**To:** Mechanical design
**Subject:** Kick-off, open-top burn-in socket for a 16-pad QFN chip

Our customers run new chips hot and above their rated voltage, so that weak ones fail before they ship. They need an open-top socket that is soldered to a burn-in board. Each board carries many sockets into an oven, and is loaded by machine or by hand.

We expect to make 20,000 a year. This is a mid-priced consumable. Cost matters, but a socket that rejects good chips costs the customer more.

- **Chip:** JEDEC MO-220 QFN, 3 x 3 mm, 0.75 to 1.0 mm thick, 16 pads at 0.5 mm pitch and a ground pad. All 17 need a contact.
- **Board:** 1.6 mm thick, with 0.7 mm plated holes whose centres are at least 1.0 mm apart. Tails must reach at least 1 mm beyond it. The board is washed after soldering, so water must drain from under the socket.
- **Room:** 37 x 29 mm on the board and 20 mm above it, loaded or empty.
- **Mass:** 15 g at most, because full boards are carried by hand.
- **Opening:** a press on the top, by a loader's flat plate with an open middle or by hand, with no more than 25 N. A careless 100 N must do no harm.
- **Loading:** a chip released up to 0.5 mm off centre must find its place without being pushed. A 2.5 mm vacuum nozzle takes it out.
- **Holding:** once released, the socket keeps the chip seated by itself. Each signal pad is pressed with 0.2 to 0.4 N.
- **Current:** 1 A a contact, through 50 milliohms at most.
- **Environment and life:** -55 to +150 °C, 10,000 loadings.
- **Later versions:** other pin counts at the same pitch will follow. Tooling that carries over counts in a concept's favour.

# The design

## What must be pressed, and what a hand may spend

I aim for 0.27 N on each pad. Sixteen pads take 16 × 0.27 = 4.3 N. The ground contact adds 0.2 N and the springs that lift the chip's seat add 0.5 N, which makes 5.0 N. With friction I estimate 5.7 N. The clamp must beat that at 150 °C, yet opening may cost only 25 N. Those two figures settle the mechanism.

## The choices that shape the socket

| Choice | Option | Sized at the limits | Result |
|---|---|---|---|
| Signal contacts | Straight spring probes | Board holes would sit 0.5 mm apart; 1.0 is needed | Loses |
| | Flat blades with offset tails | Nearest holes 1.12 mm apart | Chosen |
| Chip seat | Fixed | The chip would rest on tips 0.3 mm up, at the very top of the 0.3 mm straight pocket wall | Loses |
| | Floating by 0.4 mm | Tips stay 0.1 mm below the floor during loading | Chosen |
| Clamp | Latches with their own torsion springs | 2.85 N × 12.6 mm = 36 N·mm shut, double when open: 0.9 mm wire, 16 turns of 3 mm mean diameter, about 15 mm of coil beside each 4 mm latch | Too wide for the 15 mm heel bay |
| | Plain lever worked by the cover | 15.4 × 3.15 / 9.45 = 5.1 N; reaching 8.2 N would take about 32 N to open | Loses |
| | Lever with a steep cam slot | About 16 N before friction | Chosen |

## From 0.5 mm pads to 1.0 mm holes

Each contact is a flat blade of 0.2 mm beryllium copper, standing on edge. Its tail can leave the anchor bar anywhere along its length. On each side two tails stand 2.75 mm from the centre, one at 3.75 and one at 4.75.

Above the bar a U-shaped spring, 0.37 mm deep, carries the tip. Arm and bend give about 1.1 mm per newton, so 0.3 mm of travel presses with 0.27 N. The bending stress is 0.27 × 6.4 / 0.0046 = 380 MPa, or about 470 MPa on the inside of the bend. The strip yields at 1100 MPa.

The ground pad lies straight above its own hole, so a bought spring probe serves there.

The holder has 0.22 mm slots on the pitch grid. It carries 152 of them, so that later pin counts can use tails further out.

## Dropping the chip in

The cover's funnel narrows from 8 to 4.8 mm. With the cover down it ends 0.3 mm above the nest, whose lead-in runs from 5.1 to 3.1 mm. A chip 0.5 mm off centre clears the funnel's lower edge, which allows 0.9 mm, and lands on the nest's slopes.

Lanes of 0.25 mm in the nest steer the tips. With 0.05 mm of chip play a side, a tip sits at most 0.075 mm off its pad's centre, before moulding scatter.

Four small springs lift the nest until its rails meet the shafts. The clamped chip pushes it down onto the holder, and this stop limits the bending of the blades.

## A clamp driven by a cover that only goes up and down

Each latch hangs on a drive pin in the cover, and a closed slot in it rides on a shaft fixed in the base. Pressing the cover swings the latch about 50 degrees open. Four springs return it.

- **Springs:** 0.35 mm wire, 16 active coils, 0.558 N/mm each. They give 4 × 0.558 × 6.9 = 15.4 N shut and 4 × 0.558 × 10.2 = 22.8 N open. They go solid at about 6.3 mm and are never shorter than 10.4.
- **Slot at 54 degrees:** the shaft reacts with 3.32 times the nose force F, of which 1.95 F is vertical. So 1.95 F − F = 7.7 N, and F is 8.1 N a latch. At a friction of 0.3 I estimate 8.2 N for the pair.
- **Shaft:** it spans 4.3 mm under the latch. 27 × 4.3 / 8 / 0.098 gives about 150 MPa.

Four towers guide the cover over 10 mm of height with about 0.1 mm of play a side, which lets it tilt by little more than 1 degree. At full press, 3.3 mm down, the cover lands on corner pillars. The shaft ends in its skirt slots keep it on.

## Materials and processes

All mouldings are unfilled PEI. It softens well above 150 °C and is tough enough for barbs, knurls and heat-staking. Aluminium bodies would weigh about twice as much, pass 15 g and need insulating.

| Piece | Count | Material | Process | What it asks of the shape |
|---|---|---|---|---|
| Base | 1 | PEI | Injection moulding, pegs heat-staked | Side cores for the shaft bores, 0.5° draft |
| Cover | 1 | PEI | Injection moulding | Slides for slots and pin bores, skirts of 1.1 to 1.2 mm |
| Holder | 1 | PEI | Injection moulding | Webs of 0.28 mm between ground core blades |
| Nest | 1 | PEI | Injection moulding | Everything open along one pull |
| Latch | 2 | PEI | Injection moulding | One outline along the bore, gate away from the nose |
| Contact, three tail positions | 16 | Beryllium copper, gold-plated | Progressive stamping | Flat blade, nothing narrower than the strip |
| Shaft, drive pin | 2 + 2 | Stainless steel 304 | Cold heading from wire | Stock 1.0 mm diameter, short knurl |
| Cover spring, nest spring | 4 + 4 | Stainless steel 304, hard wire | Coiling | Closed ends |
| Ground probe | 1 | Brass, gold-plated | Bought | A hole to grip its barb, a face for its shoulder |

At 320,000 contacts a year a stamping die is plainly right, and 20,000 sockets carry moulding tools.

## Building it

1. Press the blades and the probe into the holder.
2. Lower the base over it and stake four pegs. The base's deck now traps the blades' tabs.
3. Add the nest springs and the nest. Guide posts enter the nest before the tips do.
4. Pin the latches to the cover.
5. Place the cover springs and a dummy chip, then hold chip and cover down in a jig.
6. Push in both shafts, remove the dummy, cycle the cover and test continuity and insulation.

## Check against the brief

| Target | Verdict |
|---|---|
| 3 x 3 QFN, 17 contacts | Met: 3.1 mm pocket, 16 blades and a probe |
| Holes 1.0 mm apart, tails 1 mm through | Met: 1.12 and 1.2 mm. The tails, 0.49 mm across corners and 0.6 mm on the probe, enter the 0.7 mm holes |
| Drains after washing | 0.5 mm gap under body and holder; rinsing to be tested |
| 37 x 29 x 20 mm | Met: 33 x 26 x 17.8 mm when empty, its tallest state |
| 15 g | Met: about 10 g |
| Opens with 25 N | Under a loader plate or two fingers: 22.8 N plus slight friction. The 2.2 N left must cover that friction and the springs' scatter; to be measured both ways. **Missed** by one finger on a rim: an estimated two to four times as much, and at the very end the cover can bind. Each hand-loading station needs a guided press with the loader's open plate, which keeps the cover level |
| Survives 100 N | About 2 MPa on the pillars; the cover's frame is to be tested |
| Chip 0.5 mm off finds its place | Path is clear; settling to be tested |
| 2.5 mm nozzle | Met: open noses leave about 5.5 mm with all play taken up |
| Keeps the chip seated | Met by calculation: 7.9 N on the thickest chip against 5.7 at a friction of 0.3. At 0.42, cover springs of 18 active coils would give 6.0 N against 6.1, a slight shortfall; the 16 coils give 6.0 × 18 / 16 = 6.75 N. To be tested hot, as the 0.65 N left must cover what the springs lose there, and their wire is stressed an eighth more than with 18 |
| 0.2 to 0.4 N a pad | 0.27 N calculated; scatter, and what the blades lose over time at 150 °C, to be tested against the 0.2 N limit |
| 1 A, 50 milliohms | A blade has about 15 milliohms; tip contact, probe and heating to be tested |
| -55 to 150 °C | Materials suit; creep of the latch noses, at up to 45 MPa, to be tested hot |
| 10,000 loadings | To be tested |
| Later pin counts | Partly met: the slot field carries over; combs and nest need new inserts |
| Mid-priced | Not costed |

Two more points stay open: the buyer has yet to agree to both. Nothing locks the cover open, so a hand must hold it while loading. Loose in their play, the open noses can stand 0.25 mm above the pressed cover, so the loader plate must stay open over them.

## The one-finger press

The model below has no hand press. What guides it, and how it reaches each socket on a full board, has still to be worked out. This holds up only loading by hand.

design.py (build123d, millimetres) builds the pieces and their assembly, and ends with product, the parts list, where each made piece names the folder of its shop programs. Its other words: bodies: what moves as one, the first standing still; joins: how the copies of a body hold; joints: a tree, each at 0 in the pose drawn; after: joints that move first; loose: taken away before the rest moves; stops: copies that meet at the end of a range; loops: pins that close a linkage; springs: their two ends; order: each copy with the way it comes from, and how far; show: about six seconds of the product at work; set: formed after fitting; along: threaded on before the wire is fixed; prop: only held or worked on; bends: pressed aside as the other moves; yearly: how many are made in a year; spec: the ratings, loads, sizes and flows of such a product.

FILE: design.py
"""Open-top burn-in socket for a QFN16 chip. Heights are taken from the face of the board."""
from math import asin, atan2, cos, degrees, hypot, radians, sin

from build123d import *


LENGTH, WIDTH, HEIGHT = 33, 26, 17.2
DRAFT, SHUT_OFF = 0.5, 3
PLAY = 0.1  # a side, between mouldings
SEAM = 0.05  # a side, between pieces that locate each other

# Chip: JEDEC MO-220 QFN, 3 x 3, 16 pads and a ground pad; the socket takes 0.75 to 1.0 thick
CHIP, CHIP_T, PITCH = 3, 0.75, 0.5

# Base
BASE_H = 7.5
FOOT, FOOT_H, FOOT_HOLE = 4, 0.5, 1.5
FOOT_X, FOOT_Y = (LENGTH - FOOT) / 2, (WIDTH - FOOT) / 2
BODY_W, RIB_X, RIB_L = 22.8, 4.6, 5.2
ROOT_R = 0.5  # keeps a wall between pillar corner and spring pocket
OVER_RIBS = 23.4
RECESS_W, RECESS_Z = 12.6, 1.6
STEP_W, STEP_H = 16, 0.4
WINDOWS = [(13.45, 6.85, 3.4, 1.3), (8.85, 6.65, 2.1, 1.5)]
VENT_X, VENT_Y, VENT_L, VENT_W = 10, 9.2, 1.6, 1.4
RELIEF_L, RELIEF_W = 15.6, 12.4
POST_X, POST_Y, POST_D, POST_L, POST_END_R = 7, 8.1, 1.5, 4.2, 0.45
PEG_XY, PEG_D, STAKE_Z = 5.15, 1.2, 1.1
HEAD_D, HEAD_H, HEAD_R = 1.7, 0.5, 0.35
FOOT_HOLE_L = 1.6  # blind, under the floor of the spring pocket
DECK_Z, WELL_W, HATCH = 3.2, 20.2, 8.4
BAY_L, BAY_W = 30.5, 15  # room for the heels of the latches
BEARER_T, BEARER_Z = 2.5, 8.1  # cross walls that carry the shafts
TOWER_Y, TOWER_L, TOWER_W, TOWER_Z = 7, 3.6, 3, 13.8  # guide the cover over a height of 10

# Cover
FRAME_Z = 10.8
STROKE = FRAME_Z - BASE_H
SKIRT_Z, SKIRT_CHAMFER = 3.8, 0.9
SKIRT_L, SKIRT_T = 24.6, 1.3
END_SKIRT_W, END_SKIRT_Z = 12.6, 5
TOP_T, CORE_W, ARM_Z, OVER_ARMS = 1.4, 11, 7.4, 7.8
SLIDER_L, CHEEK_Z = 3.3, 11.6  # they run on the towers
SAVER_Y, SAVER_L, SAVER_W, SAVER_H = 7.3, 2, 1.4, 5  # pockets that core out the corner blocks
MOUTH, FUNNEL_H, FUNNEL_T, FUNNEL_ANGLE = 8, 3.4, 1.4, 25  # ends just over and inside the nest's lead-in
NOTCH_L, NOTCH_W = 19, 2.8  # for the open latches; narrower than the chip
SLOT_SPARE = 0.25  # over the shafts when the cover has landed on the pillars
# The slots are longer toward the board, so that the latches seat a thin chip at moulding tolerances
OVERTRAVEL = 0.6  # empty, the ends of the slots stop on the shafts; the chip holds the cover this much lower

# Shafts and drive pins slip through their bores; only the crests of a short knurl at the trailing end bite
PIN_D, PIN_CHAMFER = 1, 0.1
PIN_BORE, KNURL_D, PIN_PLAY, PILOT_D, PILOT_L = 1.04, 1.12, 0.12, 0.6, 0.4
SHAFT_KNURL, DRIVE_KNURL = (22.9, 24.3), (11.1, 12.3)  # from the leading end
SHAFT_Z, SHAFT_L = 6.5, WIDTH
SHAFT_X = 10.5
CRANK, CRANK_H, DRIVE_L = 3.15, 2.4, 12.5  # drive pin outboard of the shaft and above it
DRIVE_X, DRIVE_Z = SHAFT_X + CRANK, SHAFT_Z + CRANK_H
TOWER_X = SHAFT_X + (BEARER_T - TOWER_L) / 2

# Cover springs: 15.4 N shut, 22.8 N open. At a friction of 0.3 the latches clamp with 8.2 N; seating the chip takes 5.7
SPRING_WIRE = 0.35
SPRING_D, SPRING_INSET = 2.8, 2.4
SPRING_X, SPRING_Y = LENGTH / 2 - SPRING_INSET, WIDTH / 2 - SPRING_INSET
SPRING_Z, SPRING_L, SPRING_FREE, SPRING_COILS, SPRING_BORE = 2.4, 13.7, 20.6, 16, 3

# Contact holder
HOLDER_L, HOLDER_W, HOLDER_Z = 21.7, 11.8, 2
TONGUE_L, TONGUE_W, TONGUE_Z = 1.9, 9.3, 0.65  # a sunken tongue of the base enters the end of each arm
BOSS_D = 2
SLOT_L, SLOT_W, FIRST_ROW, ROW_PITCH = 0.65, 0.22, 2.75, 1
ROWS = [(2, 0), (3, 0.5), (5, -0.5), (6, 0), (7, 0.5), (7, -0.5), (8, 0)]  # slots, stagger in pitches
STAKE_BORE = 2
CROSS_R = 0.9  # keeps a wall beside the counterbores
COMB_L, COMB_W, COMB_Z, CHANNEL_W = 16.2, 4, 2.6, 1.9
GUIDE_XY, GUIDE_D, GUIDE_Z = 3, 1.2, 6.8  # posts on which the nest floats

# Floating nest: unloaded, its floor stands 0.1 above the contact tips
NEST, NEST_H, NEST_Z, SEAT_Z, SEAT_HOLE = 9, 5.2, 4.6, 5.8, 2.1
POCKET, POCKET_H, LEAD_ANGLE = 3.1, 0.3, 15  # takes the JEDEC MO-220 body
GAP_W, GAP_L, GAP_MOUTH = 1.2, 5.4, 2.2  # for the fingers of the latches; too narrow for a corner of the chip
LANE_X, LANE_L, LANE_W, LANE_MOUTH, LANE_LEAD = 1.35, 0.7, 0.25, 0.4, 0.3
RAIL_L, RAIL_W, RAIL_T, RAIL_GAP = 22.4, 1.5, 1, 2
FLOAT = SHAFT_Z - PIN_D / 2 - NEST_Z - RAIL_T
LIFT_D, LIFT_WIRE, LIFT_FREE, LIFT_COILS = 1.8, 0.15, 3.4, 6  # its springs give 0.25 N up and 0.5 N down
LIFT_L = NEST_Z - HOLDER_Z

# Contacts, of mill-hardened C17200 (yield 1100 MPa): each presses its pad with 0.27 N at 470 MPa, and wipes it by 0.14
STRIP_T, TAIL_W, TAIL_L, POINT_L, SHANK_Z = 0.2, 0.45, 2.8, 0.4, 0.2
BARB, BARB_Z, BARB_L = 0.1, 1.5, 0.4
BAR_H, ARM_W, BEND_X, BEND_R = 1, 0.37, 7.1, 0.45  # anchor bar and U spring
TAB_X, TAB_H = 8.9, 0.5  # shoulder for the insertion punch, afterwards trapped under the deck
TIP_X, TIP_W, TIP_RISE, EDGE_R = 1.38, 0.36, 0.3, 0.1  # drawn free; the chip sinks the tip by its rise

# Spring probe for the chip's ground pad
PROBE_D = 0.6
BARREL_D, BARREL_L, PLUNGER_L, PROBE_BARB = 1, 2.4, 2.4, 0.04

# Latches: each hangs on a drive pin, and a steep slot that rides on the shaft wedges it shut
LATCH_W, HEEL_R, SPUR_H, THROAT_X, THROAT_H = 4, 1.5, 2.2, 7.4, 0.3
BELLY, BACK = (10, 4.5), (3.8, 9.7)  # corners of the outline: x, height
CAM_ANGLE, CAM_SHUT, CAM_OPEN, CAM_LEAD = 54, 0.55, 1.15, 0.2
NOSE_X, NOSE_L, NOSE_H, NOSE_R, NOSE_W, FINGER_L, TAPER_L = 0.8, 0.5, 0.45, 0.15, 1, 3.2, 3.5
CAM = Vector(cos(radians(CAM_ANGLE)), sin(radians(CAM_ANGLE)))


def corners(x, y):
    return GridLocations(2 * x, 2 * y, 2, 2)


def pair(x):
    return GridLocations(2 * x, 0, 2, 1)


def level(z):
    return Plane.XY.offset(z)


def cross(length, width):
    with BuildSketch() as sketch:
        Rectangle(length, width)
        Rectangle(width, length)
    return sketch.sketch


def walls(builder):
    """The faces that stand along the pull of the mould."""
    return builder.faces().filter_by(lambda face: abs(face.normal_at().Z) < 1e-6)


def base_openings():
    """The room that the holder, the windows and the holes in the feet take in the board face."""
    with BuildPart() as room:
        with BuildSketch():
            add(cross(HOLDER_L + 2 * PLAY, HOLDER_W + 2 * PLAY))
            add(cross(RELIEF_L, RELIEF_W))
            for x, y, length, width in WINDOWS:
                with corners(x, y):
                    Rectangle(length, width)
        extrude(amount=HOLDER_Z)
        with BuildSketch(level(TONGUE_Z)), PolarLocations((HOLDER_L - TONGUE_L) / 2 + PLAY, 4):
            Rectangle(TONGUE_L, TONGUE_W)
        extrude(amount=HOLDER_Z, mode=Mode.SUBTRACT)
        with BuildSketch(), corners(FOOT_X, FOOT_Y):
            Circle(FOOT_HOLE / 2)
        extrude(amount=FOOT_HOLE_L)
        # Rebates over the tabs of the contacts
        with BuildSketch(level(HOLDER_Z)):
            add(cross(HOLDER_L - 2 * TONGUE_L + 2 * PLAY, CHANNEL_W))
        extrude(amount=TAB_H + SEAM / 2)
    return room.part


def pin_holes(x, z):
    """Two pin bores, seen from the side."""
    with BuildSketch() as sketch, Locations((-x, z), (x, z)):
        Circle(PIN_BORE / 2)
    return sketch.sketch


def make_base():
    with BuildPart() as base:
        # Body with guide ribs and corner pillars
        with BuildSketch(level(FOOT_H)) as plan:
            Rectangle(LENGTH, BODY_W)
            with corners(FOOT_X, FOOT_Y):
                Rectangle(FOOT, FOOT)
            fillet(plan.vertices().sort_by_distance((0, 0, 0))[:4], ROOT_R)
            with pair(RIB_X):
                Rectangle(RIB_L, OVER_RIBS)
        extrude(amount=BASE_H - FOOT_H)
        with BuildSketch(level(BASE_H)):
            Rectangle(LENGTH, STEP_W)
        extrude(amount=-STEP_H, mode=Mode.SUBTRACT)
        # Bearers for the shafts
        with BuildSketch(level(DECK_Z)), pair(SHAFT_X):
            Rectangle(BEARER_T, BODY_W)
        extrude(amount=BEARER_Z - DECK_Z)
        # Well for the nest, and gaps for its rails and the latches
        with BuildSketch(level(DECK_Z)):
            Rectangle(2 * SHAFT_X - BEARER_T, WELL_W)
            Rectangle(LENGTH, LATCH_W + 2 * PLAY)
            with GridLocations(0, NEST, 1, 2):
                Rectangle(LENGTH, RAIL_GAP)
        extrude(amount=BASE_H, mode=Mode.SUBTRACT)
        # Bays for the heels, and recesses for the end skirts
        with BuildSketch(level(RECESS_Z)):
            Rectangle(BAY_L, BAY_W)
            Rectangle(LENGTH, RECESS_W)
            Rectangle(2 * SHAFT_X + BEARER_T, WIDTH, mode=Mode.SUBTRACT)
        extrude(amount=BASE_H, mode=Mode.SUBTRACT)
        # Guide towers
        with BuildSketch(level(DECK_Z)), corners(TOWER_X, TOWER_Y):
            Rectangle(TOWER_L, TOWER_W)
        extrude(amount=TOWER_Z - DECK_Z)
        # Rectangular vents, which core out the ends of the bearers
        with BuildSketch(), corners(VENT_X, VENT_Y):
            Rectangle(VENT_L, VENT_W)
        extrude(amount=BEARER_Z, mode=Mode.SUBTRACT)
        # Spring pockets
        with BuildSketch(level(SPRING_Z)), corners(SPRING_X, SPRING_Y):
            Circle(SPRING_BORE / 2)
        extrude(amount=BASE_H, mode=Mode.SUBTRACT)
        draft(walls(base), level(FOOT_H), DRAFT)
        # Feet
        with BuildSketch(), corners(FOOT_X, FOOT_Y):
            Rectangle(FOOT, FOOT)
        extrude(amount=FOOT_H)
        # Openings in the board face, the deck and the feet
        add(base_openings(), mode=Mode.SUBTRACT)
        with BuildSketch():
            add(cross(COMB_L + 2 * PLAY, COMB_W + 2 * PLAY))
            Rectangle(HATCH, HATCH)
        extrude(amount=DECK_Z, mode=Mode.SUBTRACT)
        # Pegs for the holder, with their heads as staked
        with BuildSketch(level(STAKE_Z)), corners(PEG_XY, PEG_XY):
            Circle(PEG_D / 2)
        extrude(amount=HOLDER_Z - STAKE_Z)
        with BuildSketch(level(STAKE_Z)), corners(PEG_XY, PEG_XY):
            Circle(HEAD_D / 2)
        extrude(amount=-HEAD_H)
        fillet(base.edges(Select.LAST).group_by(Axis.Z)[0], HEAD_R)
        # Shaft bores
        with BuildSketch(Plane.XZ):
            add(pin_holes(SHAFT_X, SHAFT_Z))
        extrude(amount=WIDTH / 2, both=True, mode=Mode.SUBTRACT)
        # Locating posts
        with BuildSketch(level(FOOT_H)), Locations((POST_X, POST_Y), (-POST_X, -POST_Y)):
            Circle(POST_D / 2)
        extrude(amount=-FOOT_H - POST_L, taper=DRAFT)
        fillet(base.edges().group_by(Axis.Z)[0], POST_END_R)
    return base.part


def cover_window():
    """The room that the chip, the open latches and the coring take in the top of the cover."""
    with BuildPart() as window:
        with BuildSketch(level(HEIGHT)):
            Rectangle(MOUTH, MOUTH)
        extrude(amount=-FUNNEL_H)
        draft(walls(window), level(HEIGHT), -FUNNEL_ANGLE)
        with BuildSketch(level(HEIGHT)):
            Rectangle(NOTCH_L, NOTCH_W)
        extrude(amount=-FUNNEL_H)
        draft(walls(window), level(HEIGHT), -SHUT_OFF)
        with BuildSketch(level(HEIGHT)), corners(SPRING_X, SAVER_Y):
            Rectangle(SAVER_L, SAVER_W)
        extrude(amount=-SAVER_H, taper=2 * DRAFT)
    return window.part


def skirt_slots():
    """The slots that ride on the shaft ends, seen from the side."""
    with BuildSketch() as sketch, Locations((0, SHAFT_Z + (STROKE + SLOT_SPARE - OVERTRAVEL) / 2)), pair(SHAFT_X):
        SlotOverall(OVERTRAVEL + PIN_D + STROKE + SLOT_SPARE, PIN_D + 2 * PLAY, rotation=90)
    return sketch.sketch


def make_cover():
    inside_l, inside_w = LENGTH - 2 * SKIRT_T, WIDTH - 2 * SKIRT_T
    core_l = 2 * (TOWER_X - SEAM) + TOWER_L  # the draft of both pieces opens this to 0.1 of play a side
    with BuildPart() as cover:
        # Frame and skirts
        with BuildSketch(level(FRAME_Z)):
            Rectangle(LENGTH, WIDTH)
        extrude(amount=HEIGHT - FRAME_Z)
        with BuildSketch(level(SKIRT_Z)):
            Rectangle(SKIRT_L, WIDTH)
            Rectangle(LENGTH, inside_w, mode=Mode.SUBTRACT)
        extrude(amount=FRAME_Z - SKIRT_Z)
        with BuildSketch(level(END_SKIRT_Z)):
            Rectangle(LENGTH, END_SKIRT_W)
            Rectangle(inside_l, WIDTH, mode=Mode.SUBTRACT)
        extrude(amount=FRAME_Z - END_SKIRT_Z)
        # Cored out between the spring pockets
        with BuildSketch(level(FRAME_Z)):
            Rectangle(core_l, inside_w)
            Rectangle(inside_l, CORE_W)
        extrude(amount=HEIGHT - TOP_T - FRAME_Z, mode=Mode.SUBTRACT)
        with BuildSketch(level(SPRING_Z)), corners(SPRING_X, SPRING_Y):
            Circle(SPRING_BORE / 2)
        extrude(amount=SPRING_L, mode=Mode.SUBTRACT)
        # Arms that hold the drive pins
        with BuildSketch(level(ARM_Z)):
            Rectangle(inside_l, OVER_ARMS)
            Rectangle(core_l, OVER_ARMS, mode=Mode.SUBTRACT)
            Rectangle(LENGTH, LATCH_W + 2 * PLAY, mode=Mode.SUBTRACT)
        extrude(amount=HEIGHT - ARM_Z)
        # Sliders behind the end skirts run on the towers
        with BuildSketch(level(END_SKIRT_Z)):
            Rectangle(inside_l, END_SKIRT_W)
            Rectangle(core_l + 2 * SLIDER_L, BAY_W)
            Rectangle(core_l, WIDTH, mode=Mode.SUBTRACT)
            Rectangle(LENGTH, CORE_W, mode=Mode.SUBTRACT)
        extrude(amount=FRAME_Z - END_SKIRT_Z)
        # Cheeks bear on the towers crosswise, and holes let their tops through
        with BuildSketch(level(CHEEK_Z)), GridLocations(0, 2 * (TOWER_Y - SEAM) + TOWER_W + SKIRT_T, 1, 2):
            Rectangle(core_l, SKIRT_T)
        extrude(amount=HEIGHT - CHEEK_Z)
        with BuildSketch(level(HEIGHT)), corners(TOWER_X - SEAM, TOWER_Y - SEAM):
            Rectangle(TOWER_L, TOWER_W)
        extrude(amount=-TOP_T, mode=Mode.SUBTRACT)
        # Draft on all but the two long sides, which slides form
        draft(walls(cover).sort_by(Axis.Y)[1:-1], level(HEIGHT), -DRAFT)
        chamfer(cover.edges().filter_by(Axis.Y).group_by(Axis.Z)[0], SKIRT_CHAMFER)
        # Toes lengthen the sliders, and enter the long windows of the base
        with BuildSketch(level(END_SKIRT_Z)):
            add(cover.faces().filter_by(Axis.Z).group_by(Axis.Z)[1])
            Rectangle(LENGTH, END_SKIRT_W, mode=Mode.SUBTRACT)
        extrude(amount=SKIRT_Z - END_SKIRT_Z, taper=DRAFT)
        # Loading funnel
        with BuildSketch(level(HEIGHT)):
            Rectangle(MOUTH + 2 * FUNNEL_T, MOUTH + 2 * FUNNEL_T)
        extrude(amount=-FUNNEL_H)
        draft(walls(cover).sort_by(Axis.Y)[1:-1], level(HEIGHT), -FUNNEL_ANGLE)
        add(cover_window(), mode=Mode.SUBTRACT)
        # Skirt slots
        with BuildSketch(Plane.XZ):
            add(skirt_slots())
        extrude(amount=WIDTH / 2, both=True, mode=Mode.SUBTRACT)
        # Bores for the drive pins, which stop against the far sliders
        with BuildSketch(Plane.XZ.offset(-CORE_W / 2)):
            add(pin_holes(DRIVE_X, DRIVE_Z))
        extrude(amount=WIDTH, mode=Mode.SUBTRACT)
    return cover.part


def rounded(outline):
    """A face within corners (x, height, radius)."""
    with BuildSketch() as sketch:
        with BuildLine():
            FilletPolyline([(x, z) for x, z, _ in outline], radius=[r for _, _, r in outline], close=True)
        make_face()
    return sketch.sketch


def make_latch():
    """The right latch, shut on the chip."""
    sole_x, sole_z, root_x = NOSE_X + NOSE_L, SEAT_Z + CHIP_T, NOSE_X + FINGER_L
    under_z = sole_z + THROAT_H
    slack = Vector(CAM.Y, -CAM.X) * (PIN_PLAY + PIN_BORE - PIN_D) / 2
    with BuildPart() as latch:
        # Flat nose, finger, belly and heel; the spur meets the end skirt, so that the latch hangs ready for its shaft
        with BuildSketch(Plane.XZ):
            add(rounded([(NOSE_X, sole_z, NOSE_R), (sole_x, sole_z, NOSE_R), (sole_x + PLAY, under_z, NOSE_R),
                         (THROAT_X, under_z, HEEL_R), (*BELLY, HEEL_R),
                         (DRIVE_X + HEEL_R - NOSE_R, DRIVE_Z - SPUR_H, NOSE_R), (DRIVE_X + HEEL_R, DRIVE_Z, 0),
                         (DRIVE_X, DRIVE_Z + HEEL_R, 0), (*BACK, HEEL_R), (NOSE_X, sole_z + NOSE_H, NOSE_R)]))
            with Locations((DRIVE_X, DRIVE_Z)):
                Circle(HEEL_R)
        extrude(amount=LATCH_W / 2, both=True)
        # The arm narrows to a finger that enters the nest
        with BuildSketch():
            Polygon((0, NOSE_W / 2), (root_x, NOSE_W / 2), (root_x + TAPER_L, LATCH_W / 2), (0, LATCH_W), align=None)
            mirror(about=Plane.XZ)
        extrude(amount=HEIGHT, mode=Mode.SUBTRACT)
        # Pivot bore and closed cam slot with lead-ins; they lie so that their loaded flanks touch the pins
        with BuildSketch(Plane.XZ):
            with Locations(Vector(DRIVE_X, DRIVE_Z) + slack):
                Circle((PIN_D + PIN_PLAY) / 2)
            with Locations(Vector(SHAFT_X, SHAFT_Z) - slack + CAM * (CAM_OPEN - CAM_SHUT) / 2):
                SlotCenterToCenter(CAM_OPEN + CAM_SHUT, PIN_D + PIN_PLAY, rotation=CAM_ANGLE)
        extrude(amount=LATCH_W, both=True, mode=Mode.SUBTRACT)
        mouths = [wire for face in latch.faces().filter_by(Axis.Y) for wire in face.inner_wires()]
        chamfer([edge for wire in mouths for edge in wire.edges()], CAM_LEAD)
    return latch.part


def latch_angle(press):
    """How far the latches have opened when the cover is pressed so far."""
    offset, height = CRANK * CAM.Y - CRANK_H * CAM.X, CRANK_H - press
    return CAM_ANGLE - degrees(atan2(height, CRANK) + asin(offset / hypot(CRANK, height)))


def lanes(row):
    """Where the slots of a row lie across an arm of the holder."""
    count, stagger = ROWS[row]
    return [PITCH * (stagger + 3 * (i - (count - 1) / 2)) for i in range(count)]


def make_holder():
    with BuildPart() as holder:
        # Cross plate; sixteen of its slots take contacts
        with BuildSketch(level(FOOT_H)) as plan:
            add(cross(HOLDER_L, HOLDER_W))
            fillet(plan.vertices().sort_by_distance((0, 0, 0))[:4], CROSS_R)
            with PolarLocations((HOLDER_L - TONGUE_L) / 2, 4):
                Rectangle(TONGUE_L, TONGUE_W + 2 * PLAY, mode=Mode.SUBTRACT)
            slots = [(FIRST_ROW + row * ROW_PITCH, y) for row in range(len(ROWS)) for y in lanes(row)]
            with PolarLocations(0, 4), Locations(slots):
                Rectangle(SLOT_L, SLOT_W, mode=Mode.SUBTRACT)
            with corners(PEG_XY, PEG_XY):
                Circle(PEG_D / 2 + SEAM, mode=Mode.SUBTRACT)
        extrude(amount=HOLDER_Z - FOOT_H)
        # Counterbores for the staked heads
        with BuildSketch(), corners(PEG_XY, PEG_XY):
            Circle(STAKE_BORE / 2)
        extrude(amount=STAKE_Z, mode=Mode.SUBTRACT)
        # The centre boss stands on the board, and the plate above it grips the probe's barb
        with BuildSketch():
            Circle(BOSS_D / 2)
        extrude(amount=FOOT_H)
        Hole(PROBE_D / 2)
        # Four combs hold the blades upright; their side walls are the stop of the nest
        with BuildSketch(level(HOLDER_Z)):
            add(cross(COMB_L, COMB_W))
        extrude(amount=NEST_Z - HOLDER_Z, taper=DRAFT)
        with BuildSketch(level(COMB_Z)):
            add(cross(COMB_L, CHANNEL_W))
        extrude(amount=NEST_Z, mode=Mode.SUBTRACT)
        with BuildSketch(level(HOLDER_Z)):
            Rectangle(CHANNEL_W, CHANNEL_W)
            with PolarLocations(0, 2, angular_range=180), GridLocations(0, PITCH, 1, 4):
                Rectangle(COMB_L, SLOT_W)
        extrude(amount=NEST_Z, mode=Mode.SUBTRACT)
        # Guide posts, which enter the nest before the tips do
        with BuildSketch(level(HOLDER_Z)), corners(GUIDE_XY, GUIDE_XY):
            Circle(GUIDE_D / 2)
        extrude(amount=GUIDE_Z - HOLDER_Z)
        fillet(holder.edges().group_by(Axis.Z)[-1], HEAD_R)
    return holder.part


def nest_openings():
    """The room that the guide posts, the probe and the contact tips take in the nest."""
    with BuildPart() as lane:
        for z, width in ((NEST_Z, LANE_MOUTH), (NEST_Z + LANE_LEAD, LANE_W), (SEAT_Z, LANE_W)):
            with BuildSketch(level(z)):
                Rectangle(LANE_L, width)
        loft(ruled=True)
    with BuildPart() as room:
        with PolarLocations(LANE_X, 4), GridLocations(0, PITCH, 1, 4):
            add(lane.part)
        with BuildSketch(level(NEST_Z)), corners(GUIDE_XY, GUIDE_XY):
            Circle(GUIDE_D / 2 + SEAM)
        extrude(amount=GUIDE_Z + 2 * PLAY - NEST_Z)
        with BuildSketch(level(NEST_Z)):
            Rectangle(SEAT_HOLE, SEAT_HOLE)
        extrude(amount=SEAT_Z - NEST_Z)
    return room.part


def make_nest():
    with BuildPart() as nest:
        # Block, and two rails that the shafts keep down
        with BuildSketch(level(NEST_Z)):
            RectangleRounded(NEST, NEST, RAIL_T)
        extrude(amount=NEST_H, taper=2 * DRAFT)
        with BuildSketch(level(NEST_Z)), GridLocations(0, NEST, 1, 2):
            Rectangle(RAIL_L, RAIL_W)
        extrude(amount=RAIL_T)
        # Pocket with its lead-in
        with BuildSketch(level(SEAT_Z)):
            Rectangle(POCKET, POCKET)
        extrude(amount=POCKET_H, mode=Mode.SUBTRACT)
        with BuildSketch(level(SEAT_Z + POCKET_H)):
            Rectangle(POCKET, POCKET)
        extrude(amount=NEST_H, taper=-LEAD_ANGLE, mode=Mode.SUBTRACT)
        # Gaps for the fingers, flared outward to steer them in
        with BuildSketch(level(SEAT_Z + POCKET_H)):
            Rectangle(NEST, GAP_W)
            Polygon((GAP_L / 2, -GAP_W / 2), (NEST / 2, -GAP_MOUTH / 2), (NEST / 2, GAP_MOUTH / 2),
                    (GAP_L / 2, GAP_W / 2), align=None)
            mirror(about=Plane.YZ)
        extrude(amount=NEST_H, taper=-DRAFT, mode=Mode.SUBTRACT)
        add(nest_openings(), mode=Mode.SUBTRACT)
    return nest.part


def contact_outline(row):
    """Four runs of corners (x, height, radius) round the free blade whose tail stands in the given row."""
    tail_x = FIRST_ROW + row * ROW_PITCH
    inner_x, outer_x = TIP_X - TIP_W / 2, BEND_X + BEND_R + ARM_W
    bar_z = HOLDER_Z + BAR_H
    arm_z, tip_z = bar_z + 2 * BEND_R + EDGE_R, SEAT_Z + TIP_RISE
    tail = [(EDGE_R, -TAIL_L, 0), (TAIL_W / 2, POINT_L - TAIL_L, EDGE_R), (TAIL_W / 2, 0, EDGE_R),
            (SLOT_L / 2, SHANK_Z, EDGE_R), (SLOT_L / 2, BARB_Z - BARB_L, 0), (SLOT_L / 2 + BARB, BARB_Z, 0),
            (SLOT_L / 2, BARB_Z + BARB, 0), (SLOT_L / 2, HOLDER_Z, 0)]
    right = [(tail_x + x, z, r) for x, z, r in tail] + [(TAB_X, HOLDER_Z, 0)]
    back = [(TAB_X, HOLDER_Z + TAB_H, 0), (outer_x, HOLDER_Z + TAB_H, EDGE_R), (outer_x, arm_z + ARM_W, BEND_R + ARM_W),
            (inner_x + TIP_W, arm_z + ARM_W, EDGE_R), (inner_x + TIP_W, tip_z, EDGE_R), (inner_x, tip_z, EDGE_R)]
    inside = [(inner_x, arm_z, ARM_W), (outer_x - ARM_W, arm_z, BEND_R), (outer_x - ARM_W, bar_z, BEND_R),
              (inner_x, bar_z, EDGE_R)]
    left = [(inner_x, HOLDER_Z, 0)] + [(tail_x - x, z, r) for x, z, r in reversed(tail)]
    return right, back, inside, left


def make_contact(row):
    with BuildPart() as contact:
        with BuildSketch(Plane.XZ):
            add(rounded(sum(contact_outline(row), [])))
        extrude(amount=STRIP_T / 2, both=True)
    return contact.part


def make_inner_contact():
    return make_contact(0)


def make_middle_contact():
    return make_contact(1)


def make_outer_contact():
    return make_contact(2)


def pin_profile(length, knurl):
    """Corners (radius, height) from the pilot to the trailing end; the knurl is drawn over its crests."""
    r, crest, (start, end) = PIN_D / 2, KNURL_D / 2, knurl
    return [(0, 0), (PILOT_D / 2, 0), (r, PILOT_L), (r, start), (crest, start + PIN_CHAMFER),
            (crest, end - PIN_CHAMFER), (r, end), (r, length - PIN_CHAMFER), (r - PIN_CHAMFER, length), (0, length)]


def pin(length, knurl):
    with BuildPart() as rod:
        with BuildSketch(Plane.XZ):
            Polygon(*pin_profile(length, knurl), align=None)
        revolve(axis=Axis.Z)
    return rod.part


def make_shaft():
    return pin(SHAFT_L, SHAFT_KNURL)


def make_drive_pin():
    return pin(DRIVE_L, DRIVE_KNURL)


def coil(diameter, wire, length):
    with BuildPart() as spring:
        with BuildSketch():
            Circle(diameter / 2)
            Circle(diameter / 2 - wire, mode=Mode.SUBTRACT)
        extrude(amount=length)
    return spring.part


def make_spring():
    return coil(SPRING_D, SPRING_WIRE, SPRING_L)


def make_nest_spring():
    return coil(LIFT_D, LIFT_WIRE, LIFT_L)


def make_probe_barrel():
    with BuildPart() as barrel:
        with BuildSketch():
            Circle(BARREL_D / 2)
        extrude(amount=BARREL_L)
        with BuildSketch():
            Circle(PROBE_D / 2)
        extrude(amount=-HOLDER_Z - TAIL_L)
        with Locations((0, 0, BARB_Z - HOLDER_Z)):
            Cone(PROBE_D / 2, PROBE_D / 2 + PROBE_BARB, BARB_L)
        with Locations((0, 0, BARREL_L)):
            Hole((PROBE_D + SEAM) / 2, BARREL_L - BARREL_D)
    return barrel.part


def make_probe_plunger():
    """The tip is the origin."""
    with BuildPart() as plunger:
        with BuildSketch():
            Circle(PROBE_D / 2)
        extrude(amount=-PLUNGER_L)
        fillet(plunger.edges().sort_by(Axis.Z)[-1], PROBE_D / 3)
    return plunger.part


def make_chip():
    # The pads lie flush in the underside and are left undrawn
    with BuildPart() as chip:
        with BuildSketch():
            Rectangle(CHIP, CHIP)
        extrude(amount=CHIP_T)
    return chip.part


POSE = Location((0, 0, WIDTH / 2), (-90, 0, 0))
ENDS = [POSE * Rot(Z=angle) for angle in (0, 180)]
SIDES = [POSE * Rot(Z=angle) for angle in (0, 90, 180, 270)]
SPRINGS = [(x, y) for x in (-SPRING_X, SPRING_X) for y in (-SPRING_Y, SPRING_Y)]
GUIDES = [(x, y) for x in (-GUIDE_XY, GUIDE_XY) for y in (-GUIDE_XY, GUIDE_XY)]
TOP, BOARD, ACROSS = [0, 1, 0], [0, -1, 0], [0, 0, 1]


def at(x, y, z):
    return list((POSE * Pos(x, y, z)).position)


def copies(name, count):
    return [f"{name}-{i + 1}" for i in range(count)]


if __name__ == "__main__":
    inner, middle, outer = make_inner_contact(), make_middle_contact(), make_outer_contact()
    latch, shaft, drive_pin = make_latch(), make_shaft(), make_drive_pin()
    spring, nest_spring = make_spring(), make_nest_spring()
    assembly = Compound(children=[
        POSE * make_base(),  # Base-1
        POSE * make_cover(),  # Cover-1
        POSE * make_holder(),  # Holder-1
        POSE * make_nest(),  # Nest-1
        *[side * Pos(Y=y) * inner for side in SIDES for y in lanes(0)],  # Inner contact
        *[side * Pos(Y=PITCH / 2) * middle for side in SIDES],  # Middle contact
        *[side * Pos(Y=-PITCH / 2) * outer for side in SIDES],  # Outer contact
        POSE * Pos(Z=HOLDER_Z) * make_probe_barrel(),  # Probe barrel-1
        POSE * Pos(Z=SEAT_Z) * make_probe_plunger(),  # Probe plunger-1
        *[end * latch for end in ENDS],  # Latch
        *[POSE * Location((x, SHAFT_L / 2, SHAFT_Z), (90, 0, 0)) * shaft for x in (SHAFT_X, -SHAFT_X)],  # Shaft
        *[POSE * Location((x, CORE_W / 2, DRIVE_Z), (90, 0, 0)) * drive_pin for x in (DRIVE_X, -DRIVE_X)],  # Drive pin
        *[POSE * Pos(x, y, SPRING_Z) * spring for x, y in SPRINGS],  # Spring
        *[POSE * Pos(x, y, HOLDER_Z) * nest_spring for x, y in GUIDES],  # Nest spring
        POSE * Pos(Z=SEAT_Z) * make_chip(),  # Chip-1
    ])

INNER, MIDDLE, OUTER = copies("Inner contact", 8), copies("Middle contact", 4), copies("Outer contact", 4)
CONTACTS = INNER + MIDDLE + OUTER
LATCHES = [("right latch", 1), ("left latch", -1)]
MOULDED = {"material": "PEI", "finish": "#2c2b2a plastic"}  # unfilled: tough enough for knurls, barbs and stakes
STAINLESS = {"material": "stainless steel 304", "finish": "stainless steel"}
BLADE = {"material": "beryllium copper", "finish": "gold", "flexible": True}
PROBE = {"bought": "spring probe 1.0 x 8.9, barbed solder tail 0.6, 0.2 N", "material": "brass C360", "finish": "gold"}

product = {
    "name": "QFN16 open-top burn-in socket",
    "yearly": 20000,
    "pieces": {
        "Base": {"folder": "base", "set": True, **MOULDED},
        "Cover": {"folder": "cover", **MOULDED},
        "Holder": {"folder": "holder", **MOULDED},
        "Nest": {"folder": "nest", **MOULDED},
        "Latch": {"folder": "latch", **MOULDED},
        "Inner contact": {"folder": "inner_contact", **BLADE},
        "Middle contact": {"folder": "middle_contact", **BLADE},
        "Outer contact": {"folder": "outer_contact", **BLADE},
        "Shaft": {"folder": "shaft", **STAINLESS},
        "Drive pin": {"folder": "drive_pin", **STAINLESS},
        "Spring": {"folder": "spring", **STAINLESS},
        "Nest spring": {"folder": "nest_spring", **STAINLESS},
        "Probe barrel": PROBE,
        "Probe plunger": PROBE,
        "Chip": {"bought": "QFN16 package 3 x 3 x 0.75", "material": "epoxy moulding compound",
                 "finish": "dark grey plastic", "prop": True},
    },
    "bodies": {
        "base": ["Base-1"],
        "cover": ["Cover-1", *copies("Drive pin", 2)],
        "right latch": ["Latch-1"],
        "left latch": ["Latch-2"],
        "nest": ["Nest-1"],
        "chip": ["Chip-1"],
        "plunger": ["Probe plunger-1"],
    },
    "joins": [
        ["Base-1", "Holder-1", "stake"],  # the two trap the tabs of the contacts between them
        # Probe and contacts hold by their barbs, not by a grip all round
        ["Probe barrel-1", "Holder-1", "press"],
        *[[contact, "Holder-1", "press"] for contact in CONTACTS],
        *[[name, "Base-1", "press"] for name in copies("Shaft", 2)],
        *[[name, "Cover-1", "press"] for name in copies("Drive pin", 2)],
    ],
    "joints": [
        # 0 is with the chip clamped; the empty socket rests at the start of the range
        {"name": "press", "type": "slide", "on": "base", "moves": "cover", "at": at(0, 0, FRAME_Z), "axis": BOARD,
         "range": [-OVERTRAVEL, STROKE]},
        *[{"name": body, "type": "hinge", "on": "cover", "moves": body, "at": at(way * DRIVE_X, 0, DRIVE_Z),
           "axis": [0, 0, -way], "range": [latch_angle(-OVERTRAVEL), latch_angle(STROKE)]}
          for body, way in LATCHES],
        {"name": "float", "type": "slide", "on": "base", "moves": "nest", "at": at(0, 0, NEST_Z), "axis": TOP,
         "range": [0, FLOAT], "after": {"press": STROKE}},
        {"name": "unload", "type": "slide", "on": "nest", "moves": "chip", "at": at(0, 0, SEAT_Z), "axis": TOP,
         "range": [0, HEIGHT], "after": {"press": STROKE}, "loose": True},
        # The probe's own spring makes it follow the chip
        {"name": "probe", "type": "slide", "on": "base", "moves": "plunger", "at": at(0, 0, SEAT_Z), "axis": TOP,
         "range": [0, TIP_RISE], "after": {"press": STROKE, "float": FLOAT}},
    ],
    "loops": [{"type": "slot", "between": [body, "base"], "at": at(way * SHAFT_X, 0, SHAFT_Z), "axis": ACROSS,
               "along": [way * CAM.X, CAM.Y, 0]} for body, way in LATCHES],
    "stops": [
        {"joint": "press", "at": -OVERTRAVEL, "between": ["Cover-1", "Shaft-1"]},
        {"joint": "press", "at": STROKE, "between": ["Cover-1", "Base-1"]},
        {"joint": "float", "at": 0, "between": ["Nest-1", "Holder-1"]},
        {"joint": "float", "at": FLOAT, "between": ["Nest-1", "Shaft-1"]},
        {"joint": "unload", "at": 0, "between": ["Chip-1", "Nest-1"]},
    ],
    "springs": [
        *[{"copy": name, "from": ["base", at(x, y, SPRING_Z)], "to": ["cover", at(x, y, SPRING_Z + SPRING_L)]}
          for name, (x, y) in zip(copies("Spring", 4), SPRINGS)],
        *[{"copy": name, "from": ["base", at(x, y, HOLDER_Z)], "to": ["nest", at(x, y, NEST_Z)]}
          for name, (x, y) in zip(copies("Nest spring", 4), GUIDES)],
    ],
    "bends": [[contact, "Chip-1"] for contact in CONTACTS],
    "order": [
        {"put": ["Holder-1"]},
        *[{"put": lane, "from": TOP, "travel": 10} for lane in (INNER, MIDDLE, OUTER)],
        {"put": ["Probe barrel-1", "Probe plunger-1"], "from": TOP, "travel": 12},
        {"put": ["Base-1"], "from": TOP, "travel": 12},
        {"put": copies("Nest spring", 4), "from": TOP, "travel": 12},
        {"put": ["Nest-1"], "from": TOP, "travel": 12},
        # In the factory a dummy chip: a jig presses it down, and the noses lie on it, until the shafts are in
        {"put": ["Chip-1"], "from": TOP, "travel": 10},
        {"put": copies("Spring", 4), "from": TOP, "travel": 12},
        {"group": "top", "steps": [
            {"put": ["Cover-1"]},
            {"put": copies("Latch", 2), "from": BOARD, "travel": 12},
            {"put": copies("Drive pin", 2), "from": ACROSS, "travel": 20}]},
        {"put": ["@top"], "from": TOP, "travel": 15},
        {"put": copies("Shaft", 2), "from": ACROSS, "travel": 28},
    ],
    "show": [
        {"move": {"press": STROKE, "float": FLOAT, "probe": TIP_RISE}, "seconds": 1.2},
        {"move": {"unload": HEIGHT}, "seconds": 1.6},
        {"move": {"unload": 0}, "seconds": 1.6},
        {"move": {"press": 0, "float": 0, "probe": 0}, "seconds": 1.2},
    ],
    "spec": {
        "size": [LENGTH, HEIGHT + POST_L, WIDTH],
        "grams": 10,
        "range_c": [-55, 150],
        "mates": [["Nest-1", "QFN16 3 x 3 pocket (JEDEC MO-220)", at(0, 0, SEAT_Z), TOP],
                  ["Base-1", "burn-in board 1.6", at(0, 0, 0), BOARD]],
        "loads": [{"joint": "press", "newtons": 100}],  # a hand's full force on the cover
        "work": [{"drive": "press", "by": "finger", "out": "right latch", "travel": 45}],
    },
}
